We run a chain of sign and metal-cutting shops and build our own machines. Each shop now needs a flatbed laser cutter that handles metal as well as wood, acrylic and leather.

1. Volume is 60 machines a year.
2. Cut sheets up to 1500 x 3000 mm with either of two lasers: a 2 kW fibre laser for metal and a 300 W CO2 laser for the rest.
3. The fibre head moves at 70 m/min along the bed and 65 m/min across it, and accelerates at 1 g both ways.
4. The table carries 600 kg of sheet, loaded from one end.
5. The machine fits a bay 6.0 m long, 3.6 m wide and 2.2 m high, with the operator's screen in any position. The water cooler may stand elsewhere.
6. It weighs no more than 3 t without the cooler, so that our fork trucks can place it.
7. It runs from a single-phase 220 V feed of 80 A. The cooler has a 16 A outlet of its own. Fumes leave through our 152 mm line.
8. Sparks and metal dust are constant. Keep them off the tracks and drives.
9. One person can clear the scrap from the side without opening the table.
10. There is an emergency stop at each end and a lockable main switch to IEC 60204-1. We provide the closed laser room.
11. Parts and labour come to $45,000 at most, cooler included.
12. Our works is a steel fabricator's with a small machine room. Its gantry mill reaches 2.5 m in one pass.

The designer's answer:

**Two lasers in one bay**

Two separate machines would be simplest, but each bed is 2.1 m wide. Side by side they need 4.2 m, and the bay has 3.6 m. So both lasers share one table.

One gantry could carry both heads. The fibre gantry with its head comes to an estimated 215 kg, and its two drives push 3200 N at peak. At 1 g that moves 3200 / 9.81 = 326 kg, which leaves 111 kg for the CO2 tube, its supplies, optics and housing. It would also shake a 1.8 m glass tube at 1 g. I use two gantries on common tracks instead: a fast one for fibre and a calm one for CO2. One parks at its own end while the other works. The price is bed length, and it shows in the check.

**Reaching 70 m/min over 3 m**

A 32 mm ball screw about 3.4 m long whirls near 530 rpm. With a 32 mm lead that is only 17 m/min. Linear motors would do it, but not at this cost. A helical rack has no such limit, so both gantries run on the same two racks.

Each side of the fibre gantry has a 750 W servo, a 5:1 reducer and a 20-tooth pinion that rolls 133.3 mm per turn. At 70 m/min the motor turns at 2625 rpm, under its 3000. Rated push is 2 x 2.39 x 5 / 0.0212 = 1130 N before losses, about 1070 N after them. Accelerating 215 kg at 1 g takes 2110 N, within the 3200 N peak. Across the beam the same drive moves an estimated 45 kg: 441 N needed, 535 N rated.

The head's height axis has a 16 x 10 ball screw and a 400 W servo, which give 720 N. A ball screw runs back under weight, so this motor has a brake.

At full push the gantry stops from 1.17 m/s in 46 mm. The front buffers stand 70 mm beyond the stroke. At the other end the parked CO2 gantry's buffers are only 28 mm beyond it, so both gantries also brake by a distance sensor between them.

**A bed longer than the mill**

The Y rails are 4460 mm long and the mill reaches 2500 mm. Each rail therefore sits on two welded pads of about 2.25 m, milled in turn after the bed is stress-relieved. Each seat has a 2 mm shoulder as its datum.

The girders are 203 mm square tube with a 9.5 mm wall, on posts at most 1140 mm apart. Half the fibre gantry at mid-span bends one by about 0.002 mm. Hollow tube keeps the machine near 2.5 t. That is still heavy enough: at a friction of 0.3 the feet hold 7.4 kN, more than both gantries' peak pushes together (6.6 kN), so no floor anchors are needed.

**Beams that carry their own rail seats**

A steel tube of 160 x 200 x 5 would be as stiff as my fibre beam and weigh 58 kg. But 5 mm walls are too thin to mill and tap for rails. Bars welded on for the rails and rack bring it to about 80 kg, plus another stress relief. An aluminium 6063 extrusion of the same outline, about 70 kg, has 12 to 14 mm of metal where the rails sit. The 45 kg carriage bends it about 0.015 mm at mid-span.

The CO2 beam is a flat five-cell extrusion, 381 mm wide. Tube, mirrors, belt and rail all stand on its top. With the tube aboard, the light path changes only with the head's 1500 mm across the bed. A tube fixed to the bed would add 3000 mm more. A 15 mm toothed belt and a 400 W servo with a 3:1 reducer give this light head 190 N, more cheaply than another rack.

**Sheet above, scrap below**

The table has 57 notched steel slats, 3 mm thick, on 12 carriers. If only ten slats take the 5900 N, each bears 590 N. At the middle of a 490 mm span that is 72 N m on a section 42 mm high, or 81 MPa. Nine ball units at the loading end take the sheet as it comes in.

Below, sloped plates lead slag into three rows of loose pans. A single pan across the bed would need 1.9 m of clear floor to come out, and the bay leaves 0.6 m beside the bed. Each row is therefore five pans, 376 mm long, and each hooks over the wall of the next. They are 90 mm high and slide out under a skirt whose edge is 105 mm above the floor. Once a pan's hook is past the skirt, the pan lifts off and leaves the next one within reach. The fume duct runs along one side behind the hopper wall.

Pleated bellows cover each Y rail together with its rack, and others cover the fibre beam. Stainless plates shield the front pleats nearest the head.

**One feed, and a fibre that must not kink**

The drives take 35 A at their rating, the fibre source 30 A, the tube supplies 8 A and the 24 V supply about 2 A. That makes 75 A. The tube supplies ride at the tube's end. The rest sits in a bay under the deck, walled off from sparks. The source slides out through the cabinet door.

The four large drag chains bend at 192 mm. The delivery fibre is drawn in the outer lane at 201 mm, and its moving limit is 200 mm. Nothing holds it there yet, and it could slip in to 176 mm, so the chains need dividers.

**What 60 a year pays for**

Sixty sets do not pay for press tools. Covers are therefore laser-cut and bent, mostly from 1.9 mm DC01. Frame members are sawn tube, and most precision plates are milled 6061. Two extrusion dies are worth buying because they replace welded and machined beams. Rails, racks, servos, reducers, lasers, heads and cooler are bought.

**Building and servicing it**

The frame is welded, relieved, milled, painted and levelled. Rails, racks and blocks follow, then the electrics, the table and the bed's covers. The fibre gantry goes on next. Each rack drive is built on the bench, lowered in and pushed into mesh by a jack screw. The CO2 gantry with its laser, the long drag chains, the bellows, the tube's housing and the screen's arm come last.

For cleaning, a bellows unscrews from the cabinet and pushes together, as the left rear one is drawn. Most motors are reached through screwed covers, and the tube and the belt's motor through two hinged lids.

**Check against the brief**

- Volume (1): not shown. No press tools are needed, but 60 a year is five machines a month, and the hours of welding, milling and fitting must be set against what your works has free.
- Sheet size (2): met for fibre, 1500 x 3000. **Missed for CO2.** The parked fibre gantry stops it, so it covers 2587 mm of the slats, and only 2197 mm of a sheet placed for full fibre reach. I kept the shorter bed for cost and mass, but it must grow by 0.42 m, for 2587 + 420 = 3007 mm of slats.
- Speed (3): met, at 2625 rpm or less. Acceleration: the peak force suffices on estimated masses. Lengthwise, 1 g exceeds the rated force, so it may take up only about (1070 / 2110)² = 26% of the time. That share must be worked out for your jobs and kept by the controller, and motor heating is to be tested.
- Load (4): met: 81 MPa in the slats, and about 620 N m / 5040 mm³ = 123 MPa in the two middle carriers under them, where their steel yields at 235 MPa. The balls are laid out for half of it, so the truck must carry the rest as the sheet comes in. They stand 38 mm above the slats, so how a heavy sheet rides down is to be tested. The drop can crush a hand, so rollers that rise between the slats must take the sheet over and lower it.
- Bay (5): met, about 5.4 x 3.2 x 1.92 m with the screen swung out and the head raised. On the longer bed the screen could swing out to 5.8 m, which leaves 0.2 m for whoever must reach the rear console and its stop button. Its arm must therefore stay at the side, where the screen ends at 5.4 m and leaves 0.6 m.
- Mass (6): met as drawn, about 2500 kg estimated. The longer bed makes it 2700, which leaves 300 kg for the rollers, their lift, the dust covers and the leg braces, so the mass is to be added up again with those drawn.
- Feed (7): met at the ratings, 75 A of 80; the cooler draws 2.4 kW, or 11 A, from its own outlet. The duct is 152.4 mm.
- Sparks (8): met for the tracks on the bed, their drives under hoods and the fibre beam while all bellows are screwed on; their life is to be tested. The head's cover and the tube's housing are open below, so dust on the height screw, on the CO2 head's rail and on the motors inside is to be tested too. Open, they miss the target: pleated covers must close both round the heads, and the strokes left have to be worked out.
- Scrap (9): met. The pans have 15 mm over them, and one with its hook comes free in 376 + 14 = 390 mm of clear floor on the right. The bay leaves 3.6 - 3.2 = 0.4 m there. The CO2 gantry's end overhangs the bed by 0.2 m, so with that gantry parked 0.4 + 0.2 = 0.6 m is left to stand in. How full a row may get before one person can't drag it is to be tested.
- Stops and switch (10): met, with a stop button on the rear console and one in the front fascia. The main switch takes a padlock, and its handle is 0.67 m up, where the standard asks for 0.6 to 1.9 m. The machine does not enclose the laser light at the table, so safety depends on your laser room. Its door switch and a start button outside it plug into a socket at the machine's rear. An open door drops the safety relay, which stops lasers and gantries. With the door shut again, the buttons at the machine restart only the gantries: a second relay keeps both lasers off until someone presses the button outside. That button needs a separate contact for each relay, or the buttons at the machine could start the lasers too. The screen is inside the room, and leaving it stops the drives. The controllers must therefore home again and start the waiting job when the button outside is pressed, which is still to be programmed and tested.
- Cost (11): not costed. The shared bed, racks, belt, tube frame and bent covers serve it.
- Mill (12): met for the rail pads, 2.26 m at most (longer bed: 2.47). The CO2 beam is 2.50 m long, so milling both its feet in one clamping uses the whole reach.

Two weak spots remain. The cooler's 6 kW equals the heat of source and tube at full power, with nothing spare. Either the controls must let only one laser fire at a time, which leaves 6 - 4.5 = 1.5 kW, or the cooler must be larger. The CO2 gantry's legs stand on thin webs that sway lengthwise: 160 kg at 3 m/s² on about 5.4 kN/mm gives 0.09 mm, before the covers help. Each leg needs a brace from its top to its foot.

**Next steps**

None of these changes is in the model yet.

1. Before release: draw the rollers, longer bed, arm stop, dust covers, chain dividers and leg braces.
2. Also before release: add up the mass, the working hours and the cost of the result, and settle the cooling.

design.py (build123d, millimetres) builds the pieces and their assembly, and ends with product, the parts list, where each made piece names the folder of its shop programs. Its other words: bodies: what moves as one, the first standing still; joins: how the copies of a body hold; joints: a tree, each at 0 in the pose drawn; stops: copies that meet at the end of a range; couples: gears, screws, belts and cables; cables: drawn only; order: each copy with the way it comes from, and how far; show: about six seconds of the product at work; beside: lies by the product; slings: cloth or cord fast to two bodies; carries: the load of its use; yearly: how many are made in a year; spec: the ratings, loads, sizes and flows of such a product; drives: what moves each axis; tools: tool points with their payload. Part 1 of 6:

FILE: design.py
"""Flatbed laser cutter, 1500 x 3000, with a fiber gantry and a CO2 gantry on common tracks, and its chiller.

x runs across the bed, y from the CO2 end to the fiber end, z up from the floor. A piece that occurs once is drawn
about the origin of its link (bed, fiber gantry or CO2 gantry); pieces that repeat have an origin of their own.
"""
import math
from collections import defaultdict
from contextlib import contextmanager
from typing import NamedTuple

from build123d import *


X, Y, Z = Vector(1, 0, 0), Vector(0, 1, 0), Vector(0, 0, 1)
LEFT, RIGHT = SIDES = (-1, 1)
CUT = Mode.SUBTRACT
HOME, ABOUT = Location(), Rot(0, 0, 180)
PITCH = {3: 0.5, 4: 0.7, 5: 0.8, 6: 1, 8: 1.25, 10: 1.5, 16: 2}
CLEARANCE = {3: 3.4, 4: 4.5, 4.2: 4.8, 5: 5.5, 6: 6.6, 8: 9, 10: 11, 16: 16.5}
COUNTERBORE = {4: 8.2, 5: 9.5, 6: 11, 8: 14.5}
TAP_DRILL, TAPPING_PILOT = {3: 2.5, 4: 3.3, 5: 4.2, 6: 5, 8: 6.8, 10: 8.5, 16: 14}, 3.3
GRIPS, SLIPS = -0.02, 0.02  # a reamed hole against its dowel


class Screws(NamedTuple):
    """Equal screws: the spots where their heads bear, and the way that the heads face."""
    head: str
    d: float
    length: float
    way: Vector
    spots: list

    @property
    def name(self):
        return f"{self.head} screw {'' if self.head == 'Tapping' else 'M'}{self.d}x{self.length}"

    @property
    def places(self):
        return [Plane(spot, z_dir=self.way).location for spot in self.spots]

    def moved(self, place):
        way = (place * Pos(self.way)).position - place.position
        return self._replace(way=way, spots=[tuple((place * Pos(spot)).position) for spot in self.spots])

    def on(self, side):
        """The right side's screws on either side."""
        return self._replace(way=Vector(side * self.way.X, self.way.Y, self.way.Z), spots=[(side * x, y, z) for x, y, z in self.spots])


class Dowels(NamedTuple):
    """Equal pins, half in each piece: their places lie on the joint, and look from the piece that grips them at the one that slips on."""
    d: float
    length: float
    places: list

    def moved(self, place):
        return self._replace(places=[place * at for at in self.places])


def grid(xs, ys, zs):
    listed = [v if isinstance(v, (list, tuple)) else [v] for v in (xs, ys, zs)]
    return [(x, y, z) for x in listed[0] for y in listed[1] for z in listed[2]]


def both(half, middle=0):
    return [middle - half, middle + half]


def row(count, pitch, middle=0):
    return [middle + (k - (count - 1) / 2) * pitch for k in range(count)]


def widened(span, by):
    return [span[0] - by, span[-1] + by]


def caps(d, length, way, *spots):
    return Screws("Cap", d, length, way, grid(*spots))


def buttons(way, *spots, length=12):
    return Screws("Button", 5, length, way, grid(*spots))


def tappers(way, *spots):
    return Screws("Tapping", 4.2, 9.5, way, grid(*spots))


def facing(side):
    """Turns what is drawn for the right side round to either side."""
    return HOME if side == RIGHT else ABOUT


def frame(origin, x_dir, z_dir):
    return Plane(origin, x_dir=x_dir, z_dir=z_dir).location


# ---------------------------------------------------------------- sizes: stock and bought families
THIN, SHEET, STOUT = 1.52, 1.9, 3.04  # 16, 14 and 11 gauge
QUARTER, WEB, HALF, PLATE = 6.35, 9.53, 12.7, 19.05
LID = THIN  # aluminium, light enough for the hinges' friction
BEND = {THIN: 2, SHEET: 2.5, STOUT: 4, QUARTER: 8}  # inside radius
SETBACK = SHEET + BEND[SHEET]


class Guide(NamedTuple):
    """A profile rail and its ball block."""
    width: float
    height: float
    waist: float
    screw: int
    sink: float
    top: float
    gap: float
    block_width: float
    block_length: float
    steel_length: float
    holes: float
    thread_depth: float


GUIDE_25 = Guide(23, 22, 16.6, 6, 9, 40, 5.5, 48, 84, 58, 35, 8)
GUIDE_15 = Guide(15, 15, 11, 4, 5.3, 28, 4.3, 34, 61.4, 39.4, 26, 5)
RAIL_PITCH = 60
SHOULDER, SHOULDER_WIDE = 2, 6  # a seat is cut this deep, and what stays beside it is its datum
FACING, BLOCK_SEAT = 1.5, 50  # stock on a weldment's joint faces, and the width of the groove for a foot's blocks


class Servo(NamedTuple):
    """A servo motor, and the planetary reducer of its frame size."""
    name: str
    square: float
    pilot: float
    circle: float
    screw: int
    shaft: float
    shaft_length: float
    length: float
    flange: float
    flange_holes: float
    spigot: float
    reducer_length: float


BIG = Servo("750 W", 80, 70, 90, 5, 19, 35, 105, 100, 84, 60, 110)
SMALL = Servo("400 W", 60, 50, 70, 4, 14, 30, 85, 80, 66, 50, 85)
ENCODER_LENGTH, BRAKE_LENGTH, MOTOR_FLANGE, REDUCER_FLANGE = 25, 35, 8, 10

MODULE, TEETH, TOOTH_PITCH, HELIX, RACK = 2, 20, 20 / 3, math.radians(19.53), 24  # helical rack 24 x 24
FLANK = math.atan(math.tan(math.radians(20)) / math.cos(HELIX))
PINION_R = TEETH * TOOTH_PITCH / (2 * math.pi)
RACK_RISE, RACK_HOLE, RACK_HOLE_PITCH, RACK_SINK = 9.5, -13, 125, 7
PINION_Z = RACK_RISE - GUIDE_25.top - PLATE  # under the face that a drive stands on
SHAFT, KEY, KEY_TOP, PINION_HUB = 16, 5, 10, 12  # DIN 6885 key 5 x 5
SHAFT_SHOULDER, END_WASHER = 20, 3
END_SCREW = caps(5, 16, -Z, 0, 0, PINION_Z - END_WASHER)  # in the shaft's centre hole, DIN 332 M5
JACK_THICK, JACK_WIDE, JACK_HIGH, JACK_AXIS = 16, 38, 20, 7
JACK_SCREWS = caps(5, 30, Z, 0, both(12), JACK_HIGH)
PLATE_WASHER, BUFFER, BUFFER_LENGTH, BUFFER_STUD, STOP_BLOCK, STOP_HIGH = 1.6, 25, 20, 18, 38.1, 63.5
STOP_SCREWS, STOP_BUFFER_AT = caps(6, 75, Z, 10, both(11), STOP_HIGH), frame((0, 0, GUIDE_25.top + PLATE / 2), Y, -X)  # level with the plate on the blocks
SWITCH_REACH, SWITCH_GAP, OVERRUN = 23.5, 2.5, 4  # each switch trips 2 to 6 past the end of the stroke, before the stop
WELD_BLOCK, WELD_BLOCK_LENGTH, MAGNET = PLATE, 18, 5
HINGE_LENGTH, HINGE_LEAF, HINGE_THICK, HINGE_PIN = 50, 25, 6, 6.5
HINGE_SCREWS = buttons(Z, both(15), both(15), HINGE_THICK, length=16)
LOCK, LOCK_FLATS, LOCK_LENGTH, LOCK_CAM = 19, 16, 20, 45
PULL_SCREWS = tappers(Z, both(44), 0, 3)
PULL_HOLE, RIM = (71, 21), 12  # the metal on each side of a cover's screws
BUTTON_HOLE = 22.3  # IEC 60947-5-1
STUD_LENGTH = 10  # ISO 13918 M5
USB, USB_DEPTH, USB_SCREWS = (14, 7), 22, caps(3, 8, Z, both(14.5), 0, 0)  # the opening for a USB A plug


class Chain(NamedTuple):
    """A drag chain: its bend is centred on the origin, its fixed run lies below and its moving run above, toward -y."""
    width: float
    height: float
    radius: float
    link: float
    fixed: float
    moving: float
    holes: float = 18

    @property
    def outer(self):
        return self.radius + self.height / 2

    @property
    def fixed_screws(self):
        return tappers(Z, both(self.holes), CHAIN_END - self.fixed, CHAIN_WALL - self.outer)

    @property
    def moving_screws(self):
        return tappers(-Z, both(self.holes), CHAIN_END - self.moving, self.outer - CHAIN_WALL)

    @property
    def bracket(self):
        return Pos(0, -self.moving - CHAIN_LEAD, self.outer)


CHAIN_WALL, CHAIN_END, CHAIN_LEAD = 1.5, 20, 15

# ---------------------------------------------------------------- sizes: bed
LENGTH, TOP, SKIRT, PANEL_TOP = 4850, 750, 105, 632
FRAME_X, FRAME_TOP, FRAME_Y = 1048, 600, (150, 4750)
SKIN_X, TRACK_X, TABLE_X = FRAME_X + SHEET, 860, 800
GIRDER, GIRDER_WALL, POST, TIE = 203.2, 9.525, 152.4, 101.6
INNER_X, POST_X, POST_TOP = FRAME_X - GIRDER, FRAME_X - GIRDER / 2, FRAME_TOP - GIRDER
BAY, TABLE_Y = 1140, 1180
STATIONS = [FRAME_Y[0] + POST / 2] + [TABLE_Y + k * BAY for k in range(4)]
BAYS = [y + BAY / 2 for y in STATIONS[1:-1]]
REAR_BAY = (STATIONS[0] + STATIONS[1]) / 2
SOLE_Z, FOOT_HEIGHT, TIE_Z = 52, 35, 106 + TIE / 2
TIE_TOP, CROSS_Z = TIE_Z + TIE / 2, FRAME_TOP - TIE / 2
RAIL_X, RAIL_SEAT, Y_RAIL, Y_RAIL_AT = 1005, 617, 4460, 2431
RACK_X, Y_RACK, Y_RACK_AT, RACK_PAD_X = 927, 4125, 2340, 909.5
RAIL_PAD, RACK_PAD, DOG, DOG_X, DOG_Y = 38.1, 28.575, 25.4, 960, 410
RAIL_PAD_JOINT, RACK_PADS = -RAIL_PITCH / 2, 3  # the pads come in lengths that the gantry mill reaches in one pass
FOOT_Z, RACK_SEAT = RAIL_SEAT + GUIDE_25.top - FACING, RAIL_SEAT + RACK_RISE - FACING
FOOT_TOP = FOOT_Z + PLATE
SLAT_PITCH, SLAT_X, SLAT_Z, SLAT_TOP, TOOTH, TOOTH_DEPTH = 60, 795, 675, 745, 30, 28
CARRIERS, CARRIER_TOP, SLOT, NOTCH = row(4, 490), 712, 3.4, 8
CARRIER_HOLE = (26, 25)  # from its web, and from the bay's end
CARRIER_SCREWS = caps(6, 12, Z, CARRIER_HOLE[0], both(BAY / 2 - CARRIER_HOLE[1]), FRAME_TOP + STOUT)
GUARD_FOOT = 891
GUARD_SCREWS = buttons(Z, 881, row(3, 450), FRAME_TOP + SHEET)
HOPPER_X, HOPPER_HALF, HOPPER_MOUTH, HOPPER_Z = -84, 749, 190, 110
HOPPER_WALL_SCREWS, PAN_X = tappers(Z, 845, row(3, 450), TOP), (HOPPER_X - HOPPER_HALF - 30, FRAME_X - 8)
PANS_ACROSS, PAN_GAP, PAN_WALL, PAN_HIGH, PAN_HOOK = 5, 5, 85, 90, 12  # the bay is too narrow to draw out one long pan
PAN_PITCH = (PAN_X[1] - PAN_X[0]) / PANS_ACROSS
HOPPER_SCREWS = buttons(Y, row(3, 600), TIE / 2 + THIN, 560)
BULKHEAD_SCREWS = HOPPER_SCREWS.moved(Pos(HOPPER_X, TABLE_Y) * ABOUT)
DUCT, DUCT_WALL, DUCT_X, DUCT_Z, DUCT_START = 152.4, 2, 745, 418, 15
DUCT_END, FUME_INLETS = STATIONS[-1] - TIE / 2 - STOUT, row(12, 70)
LOW_ROW, HIGH_ROW, TIE_HOLES = 128, 565, both(300)
CABINET_Y, CABINET_CORNER, SEAM_Y, FASCIA_Y, FASCIA_CORNER = 200, 50, 2565, 4620, 40
PANELS = {"rear": (CABINET_Y + 1, SEAM_Y - 1), "front": (SEAM_Y + 1, FASCIA_Y - 1)}
LOW_YS = [y + k for y in [REAR_BAY, *BAYS] for k in TIE_HOLES]
PANEL_SCREWS = buttons(X, SKIN_X, [y for a, b in PANELS.values() for y in row(4, (b - a - 160) / 3, (a + b) / 2)], HIGH_ROW)
CORNER_HOLE, CORNER_Z = 46, 160
CABINET_SCREWS = buttons(X, SKIN_X, STATIONS[0] - CORNER_HOLE, [CORNER_Z, HIGH_ROW])
FASCIA_SCREWS = buttons(X, SKIN_X, STATIONS[-1] + CORNER_HOLE, [CORNER_Z, HIGH_ROW])
DOOR, DOOR_AT = (1230, 470), frame((-160, 0, 425), X, -Y)
DOOR_PULLS = [Pos(x, 185) for x in both(340)]
NICHE, NICHE_Z = (280, 450, 60), 430
NICHE_AT, DUCT_SCREWS = frame((DUCT_X, SHEET + NICHE[2], NICHE_Z), X, -Y), tappers(-Y, both(122, DUCT_X), NICHE[2], [295, 557])
GLAND_PLATE, GLAND_AT = (156, 184), frame((-898, 0, 340), X, -Y)
GLAND_SCREWS = tappers(Z, both(67), both(73), SHEET)
HEAD_FITTINGS, SOURCE_FITTINGS, TUBE_FITTINGS = (grid(both(30), y, SHEET) for y in (69, 23, -23))  # water, in and out
GAS_FITTING, ROOM_SOCKET = (0, -69, SHEET), (35, -69, SHEET)  # the laser room's door switch and outside button plug in beside the gas
FITTINGS = {16: [*HEAD_FITTINGS, GAS_FITTING], 20: SOURCE_FITTINGS + TUBE_FITTINGS}
ISOLATOR_AT, ISOLATOR_DEPTH, ISOLATOR_SCREWS = frame((SKIN_X, 105, 670), Y, X), 70, caps(4, 12, Z, both(24), both(24), 3)  # IEC 60204-1
DECK_Y, HATCH, HATCH_Y = (CABINET_Y - 3, TABLE_Y - 2), (1510, 650), 635
DECK_SCREWS = buttons(Z, both(881), row(3, 400, sum(DECK_Y) / 2), FRAME_TOP + SHEET)
DECK_TOP_SCREWS, SPARK_WALL_SCREWS = tappers(Z, row(3, 645), TABLE_Y - 68, TOP), caps(6, 12, Z, [x + CARRIER_HOLE[0] for x in CARRIERS], TABLE_Y - CARRIER_HOLE[1], FRAME_TOP + SHEET)
HATCH_AT, HATCH_PULLS = Pos(0, HATCH_Y, TOP), [Pos(x, 50 - HATCH[1] / 2) * ABOUT for x in both(480)]
HATCH_RIBS, HATCH_RIB, LEDGE = row(8, 160), 40, (20, 90)  # a person may kneel on the hatch
LEDGES_AT = [Pos(0, HATCH_Y + way * HATCH[1] / 2, TOP - SHEET) * facing(way) for way in SIDES]
LEDGE_SCREWS = [buttons(X, TRACK_X, -90, -76).on(side) for side in SIDES]
HATCH_STUD_AT, DOOR_STUD_AT = HATCH_AT * frame((-640, 240, -SHEET), X, -Z), DOOR_AT * frame((-480, -100, -SHEET), X, -Z)
CONSOLE_AT, CONSOLE_X = Pos(10, 0, TOP), 145
CONSOLE = [(195, 0), (195, 258), (170, 258), (0, 118), (0, 0)]
CONSOLE_SLOPE = frame((0, *CONSOLE[3]), X, X.cross(Vector(0, *CONSOLE[2]) - Vector(0, *CONSOLE[3])))
CONSOLE_SCREWS, CONSOLE_WAY_AT = tappers(Z, CONSOLE_X + 13, [30, 165], SHEET), CONSOLE_AT * Pos(0, 100)
KEYPAD_AT, STOP_AT, START_AT, KEY_AT, CONSOLE_USB_AT = (CONSOLE_SLOPE * Pos(*spot) for spot in [(0, 142), (-25, 42), (-95, 42), (45, 42), (105, 30)])
KEYPAD_SCREWS, KEYPAD_SCREEN = tappers(Z, both(106), 0, 4), ((-88, 12), (-16, 48), (3, 4))
STOP_POCKET, STOP_POCKET_AT = (54, 110, 20), frame((-FRAME_X, 4779, 595), Y, -X)
FASCIA_STOP_AT = STOP_POCKET_AT * Pos(0, 0, SHEET - STOP_POCKET[2])
OUTER_BALLS, INNER_BALLS = [Pos(x, 4800, TOP) for x in (-800, -435, 0, 435, 800)], [Pos(x, 4640, TOP) for x in row(4, 450)]
BALLS, LEDGE_Y, FASCIA_RIB = OUTER_BALLS + INNER_BALLS, STATIONS[-1] + 2, 60  # a rib lies under each ball
BALL_SCREWS = tappers(Z, both(27), 0, 2)
PUMP_AT = frame((-SKIN_X, 490, 435), -Y, -X)
PUMP_SCREWS, PUMP_WAY = caps(6, 16, Z, both(76), 70, 3), (-1075, 390)
TRAY_X, TRAY_Z, TRAY_TOP, TRAYS = -1200, 150, 228, {"rear": (265, 2160), "front": (2161, 4100)}
TRAY_LID_Y, TRAY_LID_Z = (260, 470), 246
TRAY_LID_SCREWS = tappers(-X, TRAY_X - SHEET, [300, 440], 212)
CONDUIT_AT = frame((-1125, TRAY_LID_Y[0], 195), X, -Y)
BAY_WAY, BAY_WAY_AT = (160, 46), frame((-SKIN_X, 385, 233), Y, -X)
FLOOR_X, BAY_FLOOR, CABINET_FLOOR = INNER_X - 2, TIE_TOP + QUARTER, 127  # the fans' filtered air leaves through the cabinet's floor
AIR_WAY_AT = frame((-985, 105, CABINET_FLOOR - SHEET), X, -Z)
FLOOR_SCREWS = buttons(Z, row(3, 600), STATIONS[:2], BAY_FLOOR, length=16)


class Unit(NamedTuple):
    """A boxed electrical unit with a screw tab at each end."""
    width: float
    length: float
    height: float

    @property
    def screws(self):
        return buttons(Z, 0, both(self.length / 2 + 9), 2, length=10)


SOURCE, DRIVER, COMPUTER, DSP = Unit(482, 750, 193), Unit(55, 170, 160), Unit(240, 200, 80), Unit(200, 120, 35)
SUPPLY, VALVES, HV_SUPPLY, FLOW_SWITCH = Unit(115, 215, 50), Unit(70, 130, 90), Unit(125, 250, 90), Unit(42, 84, 30)
SOURCE_AT, COMPUTER_AT, DSP_AT, SUPPLY_AT, VALVES_AT, BOARD_AT, DIN_AT = (
    Pos(x, y, BAY_FLOOR) for x, y in [(180, 670), (545, 970), (-170, 690), (-130, 440), (-720, 660), (-430, 660), (-490, 400)])  # the source slides out through the door
SOURCE_BARBS, BARB = [SOURCE_AT * frame((x, 12 - SOURCE.length / 2, 60), X, -Y) for x in both(40)], 52
DRIVERS_AT = [Pos(x, 970, BAY_FLOOR) for x in row(7, 80, -500)]
FANS_AT, FAN, FAN_FILTER = [Pos(560, y, BAY_FLOOR) for y in (420, 640)], 38, 5
FAN_SCREWS = caps(4, 50, Z, both(52.5), both(52.5), FAN + FAN_FILTER)
DIN_LENGTH = 580
DIN_SCREWS = buttons(Z, both(DIN_LENGTH / 2 - 10), 0, 1, length=10)
FEED_D, CLIP_R, CLIP_AT, CLIP_SCREW = 22, 13.3, Pos(-755, 320, BAY_FLOOR), buttons(Z, 0, -19, 1.6, length=10)
BOARD, BOARD_HOLES, BOARD_LIFT = (110, 70, 1.6), grid(both(50), both(30), 0), 8
BOARD_TERMINALS = [(x, y) for y in both(28) for x in row(3, 28)]  # supply, brake signal, brake; guard loop, fiber enable, CO2 enable
EARTH_SCREW = caps(6, 10, Z, -620, 520, BAY_FLOOR)
BOARD_SCREWS = caps(3, 16, Z, both(50), both(30), BOARD_LIFT + BOARD[2])

# ---------------------------------------------------------------- sizes: monitor arm
PIVOT, ARM_Y, ARM_Z, ARM_REACH, ARM, ARM_WALL, ELBOW = 65, 4575, 380, 425, 63.5, 3, 73.025
SLEEVE, SLEEVE_LENGTH, PIVOT_WASHER, ELBOW_WALL, ELBOW_LEG = 69.85, 140, 3, 4.76, 110
CLEVIS_HALF = SLEEVE_LENGTH / 2 + PIVOT_WASHER + QUARTER
ARM_AT = Pos(-SKIN_X - PIVOT, ARM_Y, ARM_Z)
CLEVIS_SCREWS = caps(6, 16, -X, PIVOT - QUARTER, both(24), both(44))
ARM_SWING, ARM_STOP_OFF = 90, 20.5  # a lug meets the clevis at each end of the swing, which keeps the desk out of the gantry's path
ARM_STOPS = [Pos(0, -ARM_STOP_OFF), Rot(0, 0, ARM_SWING) * Pos(0, ARM_STOP_OFF)]
ELBOW_GRIPS = [facing(way) * Pos(0, y, 85) for way in SIDES for y in both(16)]
SHELF_Z, SWIVEL, SWIVEL_RANGE, TILT = 945, -40, (-10, 200), 15
STAND_AT = Pos(-SKIN_X - PIVOT - ARM_REACH, ARM_Y, SHELF_Z) * Rot(0, 0, SWIVEL)
SWIVEL_Z, POST_END, SWIVEL_WIDE = -STOUT - 8, -STOUT - 18, 76  # under the shelf
SHELF_SCREWS, SWIVEL_GRIPS = buttons(-Z, both(45), both(45), SWIVEL_Z, length=20), [Pos(0, 0, POST_END - 12) * Rot(0, 0, turn) for turn in (0, -90)]
ARM_WAY_AT, ARM_TUBE_WAY_AT = frame((-SKIN_X, ARM_Y - 80, 260), Y, -X), frame((-110, 0, -ARM / 2), X, -Z)
STAND_X, STAND_HIGH, STAND_BACK, STAND_FRONT = 115, 235, -115, 60
STAND = [(STAND_FRONT - z * math.tan(math.radians(TILT)), z) for z in (SHEET * math.sin(math.radians(TILT)), STAND_HIGH)] + [(STAND_BACK, STAND_HIGH), (STAND_BACK, 0)]
STAND_BACK_SCREWS = tappers(Z, both(80), STAND_BACK + 20, STAND_HIGH + SHEET)
STAND_SLOPE = Pos(0, STAND_FRONT) * Rot(TILT, 0, 0) * frame((0, 0, 0), -X, Y)
STAND_START_AT, STAND_USBS_AT = STAND_SLOPE * Pos(40, 30), [STAND_SLOPE * Pos(-70, y) for y in both(14, 30)]
MONITOR, MONITOR_LIFT = (345, 535, 32), 60
MONITOR_SCREEN = both(134), both(238, MONITOR_LIFT + MONITOR[1] / 2), (MONITOR[2], MONITOR[2] + 1)
VESA_SCREWS = caps(4, 10, -Z, both(50), both(50, 160), -SHEET)  # VESA 100

# ---------------------------------------------------------------- sizes: fiber gantry
FIBER_Y, FIBER_Y_RANGE, X_RANGE, Z_RANGE = 3845, (-2580, 420), (-750, 750), (-150, 50)
FIBER = Pos(0, FIBER_Y)
FIBER_FOOT_X, FIBER_FOOT_Y, FIBER_BLOCKS, FIBER_DRIVE_Y = (870, 1045), (-360, 185), both(140), -280
FIBER_SWITCH, EDGE_Z = (922, 132, FOOT_TOP), FOOT_Z + PLATE / 2
SEAT_X, SEAT_CAP_Y, SEAT_CAP = sum(FIBER_FOOT_X) / 2, 115, PLATE - FACING
BEAM_X, BEAM_Y, BEAM_Z, BEAM_TOP, BEAM_LIP, BEAM_LIP_THICK = 1060, 80, 880, 1080, 110, 15
BEAM_SCREWS = caps(10, 30, Z, both(60, SEAT_X), both(96), BEAM_Z + BEAM_LIP_THICK)
BEAM_SEAT_X, BEAM_DOWELS = FIBER_FOOT_X[0] - 5, Dowels(8, 24, [Pos(SEAT_X + way * 30, way * 96, BEAM_Z) for way in SIDES])
X_RAIL, X_RACK, X_BLOCKS, X_RACK_Y = 1830, 1750, both(90), -48
TOP_RAIL_AT, FRONT_RAIL_AT = Pos(0, 45, BEAM_TOP), frame((0, BEAM_Y, 930), X, Y)
X_RACK_AT = Pos(0, X_RACK_Y, BEAM_TOP + RACK_RISE) * Rot(0, 0, 90)
X_RACK_BACK, X_RACK_RIB = X_RACK_Y + MODULE - RACK, 18
END_SCREWS = caps(8, 30, X, BEAM_X + HALF, both(66), both(84, (BEAM_Z + BEAM_TOP) / 2))
COVER_FRONT, COVER_Z, COVER_TOP, COVER_IN, COVER_CORNER = 135, 585, 1183, BEAM_X, 25
COVER_REAR, COVER_OUT, COVER_LIP = {LEFT: -190, RIGHT: -78}, {LEFT: 1200, RIGHT: 1130}, {LEFT: 945, RIGHT: COVER_IN}
MOTOR_HOOD_X, MOTOR_HOOD_Y, MOTOR_HOOD_TOP, LEG_COVER_X, OVER_TABLE = 820, -192, 1085, 835, 760
HOOD_WAY = (-135, 780)
FIBER_EARTH = caps(6, 10, Z, 940, HOOD_WAY[0], FOOT_TOP)
HOOD_SIDE_SCREWS = buttons(X, FIBER_FOOT_X[1] + SHEET, [-330, 0], EDGE_Z)
HOOD_REAR_SCREWS, LEG_COVER_SCREWS = (buttons(way * Y, [908, 960], y + way * SHEET, EDGE_Z) for way, y in zip(SIDES, FIBER_FOOT_Y))
MOTOR_COVER, MOTOR_COVER_X, MOTOR_COVER_Z = (188, 270), 934, 929  # the pitch of its screws, and their middle
MOTOR_COVERS_AT = {side: frame((side * MOTOR_COVER_X, FIBER_FOOT_Y[0] - SHEET, MOTOR_COVER_Z), X, -Y) for side in SIDES}
MOTOR_COVER_SCREWS = tappers(Z, *(both(pitch / 2) for pitch in MOTOR_COVER), SHEET)
X_TRAY_Y, X_TRAY_Z, X_TRAY_TOP, X_TRAY_BRACKETS = (-187, -81), 1068, 1172, both(450)
X_TRAY_SCREWS = buttons(-Y, both(45), -BEAM_Y - STOUT, X_TRAY_Z - 65)
SADDLE_Z, CARRIAGE_X, CARRIAGE_Y, CARRIAGE_Z = BEAM_TOP + GUIDE_25.top, 132, BEAM_Y + GUIDE_25.top, (885, 1400)
SADDLE_TOP, SADDLE_REAR, CARRIAGE_FACE = SADDLE_Z + PLATE, -78, CARRIAGE_Y + PLATE
X_DRIVE_AT = Pos(0, X_RACK_Y + PINION_R, SADDLE_TOP) * Rot(0, 0, 90)
X_SWITCHES = grid(both(120), -53, SADDLE_TOP)  # like those in the feet, they sense the end of their rack
SADDLE_SCREWS = caps(8, 30, Y, [-112, -86, 86, 112], CARRIAGE_FACE - 8.5, SADDLE_Z + PLATE / 2)
SADDLE_DOWELS = Dowels(8, 24, [frame((x, CARRIAGE_Y, SADDLE_Z + PLATE / 2), X, Y) for x in both(34)])
HOOD_X, HOOD_TOP, HOOD_FRONT, HOOD_BOX, Z_COVER_FRONT = CARRIAGE_X + SHEET, 1522, 265, (-330, 1300), 420
HOOD = [(HOOD_FRONT, HOOD_TOP), (HOOD_BOX[0], HOOD_TOP), HOOD_BOX, (SADDLE_REAR - 4, HOOD_BOX[1]), (SADDLE_REAR - 4, X_TRAY_TOP + 4)]
HOOD_SCREWS = buttons(X, HOOD_X, [-20, 80], SADDLE_Z + PLATE / 2)
HOOD_COVER_Y, HOOD_COVER_Z = (-50, CARRIAGE_Y + PLATE / 2), row(3, 125, 1345)  # the lines of its screws
HOOD_COVER_SCREWS = buttons(X, HOOD_X + SHEET, HOOD_COVER_Y[1], HOOD_COVER_Z[:2])  # these two go on into the carriage plate
HOOD_COVER_TAPPERS = [tappers(X, HOOD_X + SHEET, y, zs) for y, zs in zip(HOOD_COVER_Y, (HOOD_COVER_Z, HOOD_COVER_Z[2]))]
GRIP_Y, GRIP_Z = HOOD_FRONT + 8, 1370
GRIP_SCREWS = tappers(-X, -HOOD_X - SHEET, GRIP_Y + 18, both(22, GRIP_Z))
Z_HINGES = [frame((HOOD_X, HOOD_FRONT + 1, z), -Z, X) for z in row(3, 250, 1200)]
HOOD_PANEL_SCREWS = Screws("Cap", 4, 10, X, grid(HOOD_X, [-300, 230], HOOD_TOP - SHEET - WELD_BLOCK / 2) + grid(HOOD_X, -300, HOOD_BOX[1] + SHEET + WELD_BLOCK / 2))
MAGNETS_AT = [frame((WELD_BLOCK / 2 - CARRIAGE_X, HOOD_FRONT + 2 - MAGNET, z), X, Y) for z in both(250, 1200)]
Z_RAIL, Z_RAIL_X, Z_RAIL_Z, RISER, Z_BLOCKS = 440, 55, 1140, 31.75, (1110, 1260)
Z_RAILS_AT = [frame((x, CARRIAGE_FACE + RISER, Z_RAIL_Z), Z, Y) for x in both(Z_RAIL_X)]
Z_BLOCKS_AT = [rail * Pos(z - Z_RAIL_Z, 0) for rail in Z_RAILS_AT for z in Z_BLOCKS]
RISER_DOWELS = Dowels(5, 12, [Pos(x, 0, -RISER) for x in both(150)])
SLIDE_X, SLIDE_Y, SLIDE_Z = 75, CARRIAGE_FACE + RISER + GUIDE_15.top, (1010, 1290)
SLIDE_FACE, SCREW_OFF = SLIDE_Y + HALF, 32
SCREW_AT = Pos(0, CARRIAGE_FACE + SCREW_OFF)
THREAD_Z, NUT_Z, NUT_HOUSING, BEARING, Z_MOTOR_Z = (1000, 1275), 1170, 35, 8, 1362
UPPER_TOP, LOCK_NUT_Z, COUPLING_Z = THREAD_Z[1] + 2 * BEARING, 1298, (1312, 1345)
HOUSING_X, HOUSING_FRONT, HOUSING_THICK, SPACER_BORE = 34, 24, 20, 12.2
UPPER_SCREWS, LOWER_SCREWS = (caps(6, 60, Y, both(25), HOUSING_FRONT - 8, top - HOUSING_THICK / 2) for top in (UPPER_TOP, THREAD_Z[0]))
BEARING_CAP_SCREWS = caps(4, 10, Z, both(14), both(14), UPPER_TOP + STOUT)
NUT_SCREWS = caps(5, 20, -Z, both(19 / math.sqrt(2)), both(19 / math.sqrt(2)), NUT_Z - 10)  # DIN 69051 flange, bolt circle 38
NUT_HOUSING_SCREWS = caps(6, 16, Y, both(22), SLIDE_FACE - 6.5 - SCREW_AT.position.Y, NUT_Z + NUT_HOUSING / 2)
MOUNT_SCREWS = caps(6, 30, -Y, both(34), -SCREW_OFF - PLATE, Z_MOTOR_Z - 8)
LOWER_DOWELS, UPPER_DOWELS, MOUNT_DOWELS = SCREW_DOWELS = [  # they line up bearings and motor; the nut's housing then takes its place from the screw
    Dowels(5, 12, [frame((x, -SCREW_OFF, screws.spots[0][2]), X, Y) for x in both(16)]) for screws in (LOWER_SCREWS, UPPER_SCREWS, MOUNT_SCREWS)]
COUPLING_SCREWS = [caps(4, 12, X, 4.5, d / 2 + 3.5, z) for d, z in ((10, COUPLING_Z[0] + 5.5), (SMALL.shaft, COUPLING_Z[1] - 5.5))]
Z_SWITCH_AT = frame((22, CARRIAGE_Y, NUT_Z + NUT_HOUSING + Z_RANGE[1] + 2), X, -Y)  # the head's height sensor is the lower limit
HEAD_SPACER, HEAD_BACK, NOZZLE_Z = 38.1, 55, 896
HEAD_AT = Pos(0, SLIDE_FACE + HEAD_SPACER + HEAD_BACK, NOZZLE_Z)
HEAD_SCREWS = caps(6, 60, Y, both(52), 12 - HEAD_BACK, [150, 250])
Z_ARM_SCREWS = buttons(X, SLIDE_X + SHEET, SLIDE_Y + HALF / 2, [1180, 1225])

# ---------------------------------------------------------------- sizes: CO2 gantry
CO2_Y, CO2_Y_RANGE, CO2_HEAD_X, CO2_X_RANGE, CO2_FOCUS_RANGE = 1365, (-820, 2180), -750, (0, 1500), (-22, 18)
CO2 = Pos(0, CO2_Y)  # of its 3000 of travel, the first 410 keep the head over the deck, where it parks
LEG_X, LEG_Y, CO2_BLOCKS, LEG_BAR = (897, 1248), 188, both(105), 38.1
LEG_WEBS = both(LEG_Y - WELD_BLOCK_LENGTH - LEG_BAR / 2)
CO2_SWITCH, LEG_WAY, LEG_SEAM = (DOG_X, -120, FOOT_TOP), 1160, 921
SIGHT_X, SIGHT_Z = 950, 696  # the sensors that look along the tracks at the fiber gantry
LEG_SCREWS = [buttons(way * Y, [950, 1220], way * (LEG_Y + SHEET), EDGE_Z) for way in SIDES]
BUFFER_POST, BUFFER_POST_X = 122, 998
BUFFER_POSTS_AT = [frame((BUFFER_POST_X, way * LEG_Y, EDGE_Z), X, way * Y) for way in SIDES]
POST_STUD = (8, 12, 3)  # thread, length, relief
TRACK_STOP = (25.4, 76.2, 78)  # wide, long, high; its buffer stands 70 past the stroke, and the fiber gantry brakes in 50
TRACK_STOPS_AT = [Pos(x, Y_RAIL_AT + Y_RAIL / 2 + 3, FRAME_TOP) for x in both(BUFFER_POST_X)]
TRACK_STOP_SCREWS, TRACK_POST_AT = caps(10, 90, Z, 0, [30, 60], TRACK_STOP[2]), frame((0, 0, EDGE_Z - FRAME_TOP), X, -Y)
DECK_BEAM_X, DECK_BEAM_Y, DECK_BEAM_Z, CELL, CELL_FLOOR = 1250, 190.5, 915, 76.2, 5
BENCH_Z = DECK_BEAM_Z + 50.8  # the beam's top carries all the optics
DECK_BEAM_SEAT_X = LEG_X[0] - 7
DECK_BEAM_SCREWS = caps(8, 16, Z, [940, 1200], LEG_WEBS, DECK_BEAM_Z + CELL_FLOOR)
LEG_PLATE_SCREWS = buttons(-X, LEG_X[0] - SHEET, LEG_WEBS, DECK_BEAM_Z - PLATE / 2)
LEG_TOP_SCREWS = [caps(4, 10, way * Y, [960, 1160], way * (LEG_Y + SHEET), DECK_BEAM_Z - 13) for way in SIDES]
CASE_X, CASE_Y, CASE_TOP, BAND_Z, CASE_SEAM, CASE_NOSE, CASE_CORNER, CASE_LIP, RIDGE = 1268, 285, 1260, 1200, 960, 48, 28, -168, 84
END_DOOR_Y, END_DOOR_Z, LOCK_AT = (-206, 165), 985, frame((CASE_X, 135, 1090), Y, X)
WINDOW_X, WINDOW_Z = 945, (1038, 1072)
HANDLE_AT, HANDLE_SCREWS = frame((0, -CASE_Y, 1022), X, -Y), caps(4, 10, -Z, both(64), 0, -LID)
CORNER_SCREWS = buttons(Z, [1000, 1170], -178, BENCH_Z + SHEET)
END_WALL_SCREWS = buttons(Z, 1236, both(CELL), BENCH_Z + SHEET)
RIDGE_SCREWS = tappers(Z, 1252, both(40), CASE_TOP)
LID_HINGES = {way: [Pos(x, way * (RIDGE + 1), CASE_TOP) * facing(way) for x in row(3, 830)] for way in SIDES}
END_HINGES = {side: [frame((side * CASE_X, END_DOOR_Y[0], z), -side * Z, side * X) for z in (1028, 1162)] for side in SIDES}
TAB_REACH = 34
LID_SWITCHES_AT = [frame((SHEET + TAB_REACH - CASE_X, y, CASE_TOP - LID - SWITCH_GAP - SWITCH_REACH), X, -Z) for y in both(190)]
DOOR_SWITCHES_AT = {side: frame((side * (CASE_X - SHEET - SWITCH_GAP - SWITCH_REACH), 22, BENCH_Z + SHEET + TAB_REACH), Z, -side * X) for side in SIDES}
DOOR_STOPS = {side: [frame((side * CASE_X, END_DOOR_Y[1] + 5, z), Z, side * X) for z in (1025, 1160)] for side in SIDES}  # behind the free edge
DOOR_STUDS_AT = {side: frame((side * (CASE_X - SHEET), -150, 1110), Y, -side * X) for side in SIDES}
LID_EARTHS = {way: buttons(Z, -1150, way * (RIDGE + 26), CASE_TOP, length=10) for way in SIDES}
LIGHT_Z, CORE, CORE_X, CORE_Y, TUBE_Y, LINER = 1036, 80, (-880, 920), both(50), -75, 84
NIPPLES, BOOT, BOOT_WALL = (CORE_X[0] + 90, CORE_X[1] - 22), 56, 6
TUBE_SADDLES, SADDLE_THICK = [Pos(x, TUBE_Y, LIGHT_Z) for x in both(480, 20)], 25.4
TUBE_SADDLE_SCREWS = caps(5, 30, Z, 0, CORE_Y, BENCH_Z + 20 - LIGHT_Z)
TUBE_CLAMP_SCREW, SADDLE_RIM, CLAMP_SPACER = caps(6, 90, Z, 0, 0, 54), -22, 50  # the spacer stops the clamp when the liners are squeezed by a fifth
LENS_Y, MIRROR_X = 222, 1120
MIRRORS_AT = [Pos(MIRROR_X, TUBE_Y, LIGHT_Z) * Rot(0, 0, 45), Pos(MIRROR_X, LENS_Y, LIGHT_Z) * Rot(0, 0, 135)]
MIRROR_SCREWS = caps(5, 16, Z, 0, [65, 90], BENCH_Z + 6 - LIGHT_Z)
HV_AT = [Pos(-1065, y, BENCH_Z) * Rot(0, 0, 90) for y in both(100)]
FLOW_AT, CO2_EARTH = Pos(-1030, 0, BENCH_Z) * Rot(0, 0, 90), caps(6, 10, Z, 1205, 0, BENCH_Z)
CO2_RAIL, CO2_RAIL_AT = 1562, Pos(0, 168, BENCH_Z)
BELT_X, BELT_Y, BELT_Z, BELT_WIDTH, PULLEY_TEETH, BELT_PITCH = 875, 100, BENCH_Z + 6, 15, 24, 5  # HTD 5M
PULLEY_R = PULLEY_TEETH * BELT_PITCH / (2 * math.pi)
BELT_IN, BELT_OUT, BELT_SPACER = PULLEY_R - 0.57, PULLEY_R + 1.13, 50.8
BELT_DRIVE_AT = Pos(-BELT_X, BELT_Y, BENCH_Z + BELT_SPACER)
TROLLEY_Z = BENCH_Z + GUIDE_15.top
TROLLEY_TOP, TROLLEY_X = TROLLEY_Z + WEB, 45
BELT_CLAMP_SCREWS = caps(4, 20, Z, both(33), BELT_Y + BELT_OUT + 6, TROLLEY_TOP)
GRIP_TEETH, BELT_GRIP_SCREWS = 14, caps(4, 10, -Y, both(20), BELT_Y + BELT_IN - SHEET, TROLLEY_Z + WEB / 2)
CO2_HEAD_AT = Pos(0, LENS_Y, TROLLEY_TOP)
CO2_HEAD_SCREWS = caps(4, 12, Z, both(32), both(14), 5)
TROLLEY_ARM_SCREWS = caps(4, 10, Z, both(10), 141, TROLLEY_TOP + SHEET)
SWITCH_BRACKET_AT = Pos(818, 137, BENCH_Z)
SWITCH_BRACKET_SCREWS = caps(4, 10, Z, [20, 32], 0, STOUT)
CO2_X_SWITCH_AT = Pos(-20, 0, TROLLEY_TOP + SWITCH_GAP + SWITCH_REACH - BENCH_Z)  # the trolley passes under it

# ---------------------------------------------------------------- sizes: drag chains and bellows
Y_CHAIN, CO2_CHAIN = Chain(90, 45, 192, 60, 1710, 370), Chain(64, 45, 192, 60, 1130, 430)
X_CHAIN, Z_CHAIN, AIR_CHAIN = Chain(90, 45, 192, 60, 445, 575), Chain(90, 45, 192, 60, 135, 260), Chain(36, 24, 55, 30, 80, 800, 8)
Y_CHAIN_AT = Pos(-1125, FIBER_Y + COVER_REAR[LEFT] + SHEET + CHAIN_LEAD + Y_CHAIN.moving, TRAY_Z + SHEET + Y_CHAIN.outer)
CO2_CHAIN_AT = Pos(-1162, CO2_Y + LEG_Y - CHAIN_LEAD - CO2_CHAIN.moving, TRAY_Z + SHEET + CO2_CHAIN.outer) * ABOUT
X_CHAIN_AT = Pos(HOOD_X + CHAIN_LEAD + X_CHAIN.moving, sum(X_TRAY_Y) / 2, X_TRAY_Z + SHEET + X_CHAIN.outer) * Rot(0, 0, -90)
Z_CHAIN_Y = 180
CHAIN_WAY = (84, 46)  # like the way out of the bay, it passes the fiber's QBH plug of 40
Z_CHAIN_AT = frame((0, Z_CHAIN_Y, HOOD_TOP + CHAIN_LEAD + Z_CHAIN.fixed), -X, Y)
AIR_CHAIN_AT = Pos(AIR_CHAIN.moving - CHAIN_END, 53, BENCH_Z + AIR_CHAIN.outer) * Rot(0, 0, -90)  # from the CO2 head
BELLOWS_X, CLOTH, END_FRAME = 954.5, 0.4, 1.5
Y_PLEAT, X_PLEAT, OPENING = 30, 22, 0.8  # at its longest, a bellows is drawn out to this share of its cloth
STIFFENER, STIFFENER_PITCH, SHOE, SHOE_Z = 1, 4, 40, (623, 650)  # every fourth fold has a frame whose shoe rides on the rail
Y_BELLOWS = [(89.5, 641), (89.5, 748), (-89.5, 748), (-89.5, 641)]
X_BELLOWS = [(130, 898), (130, 1142), (95, 1177), (-76, 1177), (-76, 1122)]
FIBER_FACES = (FIBER_FOOT_Y[0] - SHEET, FIBER_FOOT_Y[1] + SHEET)
CO2_FACES = both(LEG_Y + SHEET, CO2_Y)
STOWED_Y = CO2_FACES[0] - 140
SPANS = {  # from, to, how much further the strokes draw it out, and how each end is fixed
    "front": (FIBER_Y + FIBER_FACES[1], FRAME_Y[1], -FIBER_Y_RANGE[0], "wall", "top"),
    "middle": (CO2_FACES[1], FIBER_Y + FIBER_FACES[0], FIBER_Y_RANGE[1] - CO2_Y_RANGE[0], "wall", "wall"),
    "rear": (CABINET_Y, CO2_FACES[0], CO2_Y_RANGE[1], "top", "wall"),
    "stowed": (STOWED_Y, CO2_FACES[0], STOWED_Y - CABINET_Y + CO2_Y_RANGE[1], None, "wall"),
}
X_BELLOWS_SCREWS = tappers(X, HOOD_X + END_FRAME, [-40, 70], 1192)
X_BELLOWS_END_SCREWS = buttons(X, BEAM_X + HALF, [-30, 70], 1145, length=20)
SPARK_PLATE = (150, 290)  # one plate for the scales over the front bellows


# ---------------------------------------------------------------- features
def across(axis, at):
    """The plane square to an axis; its sketch coordinates are (y, z), (x, z) or (x, y)."""
    return Plane.YZ.offset(at) if axis == X else Plane.XZ.offset(-at) if axis == Y else Plane.XY.offset(at)


def block(xs, ys, zs, mode=Mode.ADD):
    with Locations((sum(xs) / 2, sum(ys) / 2, sum(zs) / 2)):
        Box(*(abs(b - a) for a, b in (xs, ys, zs)), mode=mode)


def rod(d, zs, places=HOME, mode=Mode.ADD):
    """Round stock, or a hole, along the z of each place."""
    with Locations(places), Locations((0, 0, sum(zs) / 2)):
        Cylinder(d / 2, abs(zs[1] - zs[0]), mode=mode)


def bore(d, zs, places=HOME):
    rod(d, zs, places, CUT)


def hexagon(flats, zs, mode=Mode.ADD):
    with BuildSketch(Plane.XY.offset(zs[0])) as section:
        RegularPolygon(flats / 2, 6, major_radius=False)
    extrude(section.sketch, zs[1] - zs[0], mode=mode)


def turned(*profile):
    """A body of revolution about z from its (radius, z) corners."""
    with BuildSketch(Plane.XZ) as section:
        Polygon(*profile, align=None)
    revolve(section.sketch, Axis.Z)


def prism(axis, corners, span, radius=0, mode=Mode.ADD):
    with BuildSketch(across(axis, min(span))) as section:
        Polygon(*corners, align=None)
        if radius:
            fillet(section.vertices(), radius)
    extrude(section.sketch, abs(span[1] - span[0]), dir=axis, mode=mode)


def slab(axis, us, vs, span, radius=2, mode=Mode.ADD):
    """A rectangle with round corners, drawn along an axis."""
    prism(axis, [(us[0], vs[0]), (us[1], vs[0]), (us[1], vs[1]), (us[0], vs[1])], span, radius, mode)


def window(size, place, radius=3):
    """A cut-out through the sheet that lies at a place."""
    with BuildSketch(Plane(place)) as opening:
        RectangleRounded(*size, radius)
    extrude(opening.sketch, 4, both=True, mode=CUT)


def box_tube(axis, us, vs, wall, span):
    slab(axis, us, vs, span, 2 * wall)
    slab(axis, (us[0] + wall, us[1] - wall), (vs[0] + wall, vs[1] - wall), span, wall, CUT)


def inside(path, by):
    """The path that runs a distance to the left of another."""
    points = [Vector(*p) for p in path]
    normals = [Z.cross(b - a).normalized() for a, b in zip(points, points[1:])]
    pairs = zip(normals[:1] + normals, normals + normals[-1:])
    return [tuple(p + (m + n) * (by / (1 + m.dot(n))))[:2] for p, (m, n) in zip(points, pairs)]


def fold(axis, path, span, t=SHEET, radius=None):
    """Bent sheet: the metal lies to the left of the path, with the brake's radius in each corner."""
    radius, back = radius or BEND[t], inside(path, t)
    with BuildSketch(across(axis, min(span))) as section:
        Polygon(*path, *back[::-1], align=None)
        for k in range(1, len(path) - 1):
            a, b, c = (Vector(*p) for p in path[k - 1:k + 2])
            outer, inner = (path[k], back[k]) if (b - a).cross(c - b).Z > 0 else (back[k], path[k])
            fillet(section.vertices().sort_by_distance(inner)[0], radius)
            fillet(section.vertices().sort_by_distance(outer)[0], radius + t)
    extrude(section.sketch, abs(span[1] - span[0]), dir=axis)


def pan(width, length, depth, t=SHEET):
    """A floor on z = 0 with four walls folded up."""
    for axis, half, span in ((Y, width / 2, length / 2), (X, length / 2, width / 2)):
        fold(axis, [(-half, depth), (-half, 0), (half, 0), (half, depth)], both(span - t - BEND[t] - 0.5), t)


def drill(holes):
    """Holes in one go, each as its diameter, its two ends along the z of its places, and these."""
    drills = [place * Pos(0, 0, low) * Solid.make_cylinder(d / 2, high - low) for d, (low, high), places in holes for place in places]
    add(drills, mode=CUT, clean=False)


def clear(*patterns, extra=0):
    drill((CLEARANCE[screws.d] + extra, (-screws.length, 0), screws.places) for screws in patterns)


def sink(*patterns, depth=15):
    drill((COUNTERBORE[screws.d], (0, depth), screws.places) for screws in patterns)
    clear(*patterns)


def tap(*patterns, through=None):
    """Tapped holes: blind, with the tap drill's run-on, or through to a depth under the head."""
    depths = [through or screws.length + 2 * PITCH[screws.d] for screws in patterns]
    drill((screws.d, (-depth, 0), screws.places) for screws, depth in zip(patterns, depths))
    if not through:
        drill((TAP_DRILL[screws.d], (-depth - 3 * PITCH[screws.d], 0), screws.places) for screws, depth in zip(patterns, depths))


def pilot(*patterns):
    drill((TAPPING_PILOT, (-screws.length - 3.5, 0), screws.places) for screws in patterns)


def ream(fit, *patterns, through=None):
    """Dowel holes on the side that grips or slips: blind, or through to a depth."""
    way = 1 if fit == SLIPS else -1
    drill((d + fit, sorted((0, way * (through or length / 2 + 2))), places) for d, length, places in patterns)


def shoulder(guide, length, place=HOME, wide=SHOULDER_WIDE, side=LEFT):
    """The datum beside a rail's seat."""
    with Locations(place):
        block(both(length / 2), (side * guide.width / 2, side * (guide.width / 2 + wide)), (0, SHOULDER))


def clamp_hub(screws, zs):
    """Slits a hub from its end at zs[0] to zs[1], and frees the half that a screw along x draws shut."""
    block(both(0.75), (0, 30), zs, CUT)
    block(both(30), (0, 30), both(0.5, zs[1]), CUT)
    bore(COUNTERBORE[screws.d], (0, 20), screws.places)
    bore(CLEARANCE[screws.d], (-screws.spots[0][0], 0), screws.places)
    tap(screws, through=30)


def usb_opening(place):
    window(USB, place, 1)
    clear(USB_SCREWS.moved(place))


def hand(side):
    """Pieces are drawn for the right side, and mirrored for the left."""
    if side == LEFT:
        mirror(about=Plane.YZ, mode=Mode.REPLACE)


# ---------------------------------------------------------------- screw patterns that several pieces share
def rail_screws(guide, length, screw_length):
    return caps(guide.screw, screw_length, Z, row(int(length - 20) // RAIL_PITCH + 1, RAIL_PITCH), 0, guide.height - guide.sink)


def block_screws(guide, length, grip):
    return caps(guide.screw, length, Z, both(guide.holes / 2), both(guide.holes / 2), guide.top + grip)


def rack_screws(length):
    return caps(6, 30, Z, RACK_HOLE, row(length // RACK_HOLE_PITCH, RACK_HOLE_PITCH), RACK - RACK_SINK)


def motor_screws(servo):
    half = servo.circle / math.sqrt(8)
    return caps(servo.screw, 16, Z, both(half), both(half), MOTOR_FLANGE)


def reducer_screws(servo):
    return caps(5, 20, Z, both(servo.flange_holes / 2), both(servo.flange_holes / 2), HALF + REDUCER_FLANGE)


def hub_screw(servo):
    return caps(5, 16, X, 5.5, servo.shaft / 2 + 4, HALF + servo.reducer_length - 15)


def drive_screws(servo, length=25):
    return caps(6, length, Z, both(28), both(servo.flange / 2 + 12), HALF + PLATE_WASHER)


def jack_at(servo):
    return Pos(servo.flange / 2 + JACK_THICK, 0)


def stops_at(rail_length):
    """The faces of the stop blocks beyond a rail's ends; each looks at the rail with its -x."""
    return [facing(way) * Pos(rail_length / 2 + OVERRUN + BUFFER_LENGTH, 0) for way in SIDES]


def y_blocks_at(side, ys):
    return [Pos(side * RAIL_X, y, RAIL_SEAT) * Rot(0, 0, 90) for y in ys]


def y_drive_at(side, y):
    return Pos(side * (RACK_X + PINION_R), y, FOOT_TOP) * facing(side)


def low_screws(side, span, layers=2):
    """The lower row of a side: it holds the panels, and the tray or skirt over them."""
    return buttons(X, FRAME_X + layers * SHEET, [y for y in LOW_YS if span[0] < y < span[1]], LOW_ROW).on(side)


def bellows_screws(fixing, y, way):
    """The screws of a Y bellows' end at y; the pleats run from there toward way."""
    if fixing == "wall":
        return tappers(way * Y, both(25, BELLOWS_X), y + way * END_FRAME, TOP + 14)
    return tappers(Z, both(25, BELLOWS_X), y - way * 18, TOP + END_FRAME)


REAR_STOP, X_STOPS = Pos(CABINET_Y - Y_RAIL_AT, 0) * ABOUT, stops_at(X_RAIL)
TROLLEY_STOPS = [CO2_RAIL_AT * at * Pos(JACK_THICK / 2, 0) for at in stops_at(CO2_RAIL)]
Y_RAIL_SCREWS, X_RAIL_SCREWS = rail_screws(GUIDE_25, Y_RAIL, 25), rail_screws(GUIDE_25, X_RAIL, 25)

Z_RAIL_SCREWS, CO2_RAIL_SCREWS = rail_screws(GUIDE_15, Z_RAIL - 20, 50), rail_screws(GUIDE_15, CO2_RAIL, 20)
FOOT_SCREWS, X_BLOCK_SCREWS = block_screws(GUIDE_25, 25, PLATE), block_screws(GUIDE_25, 16, 9)
Z_BLOCK_SCREWS, TROLLEY_SCREWS = block_screws(GUIDE_15, 12, 7.7), block_screws(GUIDE_15, 10, 5.6)


# ---------------------------------------------------------------- made: the welded frame
def make_girder(side):
    with BuildPart() as girder:
        box_tube(Y, both(GIRDER / 2, side * POST_X), (POST_TOP, FRAME_TOP), GIRDER_WALL, FRAME_Y)
        tap(*(screws.on(side) for screws in (PANEL_SCREWS, CABINET_SCREWS, FASCIA_SCREWS)), DECK_SCREWS)
        tap(*(GUARD_SCREWS.on(side).moved(Pos(0, y)) for y in BAYS))
        tap(*(TRACK_STOP_SCREWS.moved(at) for at in TRACK_STOPS_AT))
        if side == LEFT:
            tap(PUMP_SCREWS.moved(PUMP_AT), CLEVIS_SCREWS.moved(ARM_AT))
    return girder.part


def make_post(corner=False, arm=False):
    with BuildPart() as post:
        box_tube(Z, both(GIRDER / 2), both(POST / 2), QUARTER, (SOLE_Z + PLATE, POST_TOP))
        bore(6.6, (0, GIRDER), frame((0, 0, 300), Y, -X))  # weld vent
        if corner:
            tap(buttons(X, GIRDER / 2 + SHEET, both(CORNER_HOLE), CORNER_Z))
        if arm:
            tap(CLEVIS_SCREWS.moved((Pos(-POST_X, STATIONS[-1]) * ABOUT).inverse() * ARM_AT))
    return post.part


def make_sole_plate():
    with BuildPart() as plate:
        slab(Z, both(GIRDER / 2 + 8), both(POST / 2 + 8), (0, PLATE), 12)
        bore(16, (0, PLATE))
    return plate.part


def make_tie(bay):
    with BuildPart() as tie:
        box_tube(Y, both(TIE / 2), both(TIE / 2), QUARTER, both((bay - POST) / 2))
        tap(buttons(X, TIE / 2, TIE_HOLES, LOW_ROW - TIE_Z))
    return tie.part


def make_upper_cross_member():
    with BuildPart() as member:
        box_tube(X, both(TIE / 2), both(TIE / 2, CROSS_Z), QUARTER, both(INNER_X))
        tap(*(CARRIER_SCREWS.moved(Pos(x, y)) for x in CARRIERS for y in both(BAY / 2)))
        tap(*(HOPPER_SCREWS.moved(Pos(HOPPER_X, 0) * facing(way)) for way in SIDES))
    return member.part


def make_lower_cross_member():
    with BuildPart() as member:
        box_tube(X, both(TIE / 2), both(TIE / 2, TIE_Z), QUARTER, both(INNER_X))
        tap(FLOOR_SCREWS.moved(Pos(0, -STATIONS[0])))
    return member.part


def make_rail_pad(rear=False):
    """Its seat and shoulder are milled on the welded, stress-relieved bed, in line with the other pads."""
    under_rail = (-Y_RAIL / 2, RAIL_PAD_JOINT) if rear else (RAIL_PAD_JOINT, Y_RAIL / 2)
    first = (REAR_STOP * Pos(STOP_BLOCK, 0)).position.X if rear else RAIL_PAD_JOINT
    with BuildPart() as pad:
        block((first, under_rail[1]), both(RAIL_PAD / 2), (FRAME_TOP - RAIL_SEAT, 0))
        block(under_rail, (GUIDE_25.width / 2, RAIL_PAD / 2), (0, FRAME_TOP + PLATE - RAIL_SEAT))
        tap(Y_RAIL_SCREWS, STOP_SCREWS.moved(REAR_STOP), through=85)
    return pad.part


def make_home_dog():
    """A leg's switch passes over it as the CO2 gantry parks; one on each side squares the gantry."""
    with BuildPart() as dog:
        block(both(DOG / 2), both(DOG / 2), (FRAME_TOP, FOOT_TOP - SWITCH_REACH - SWITCH_GAP))
    return dog.part
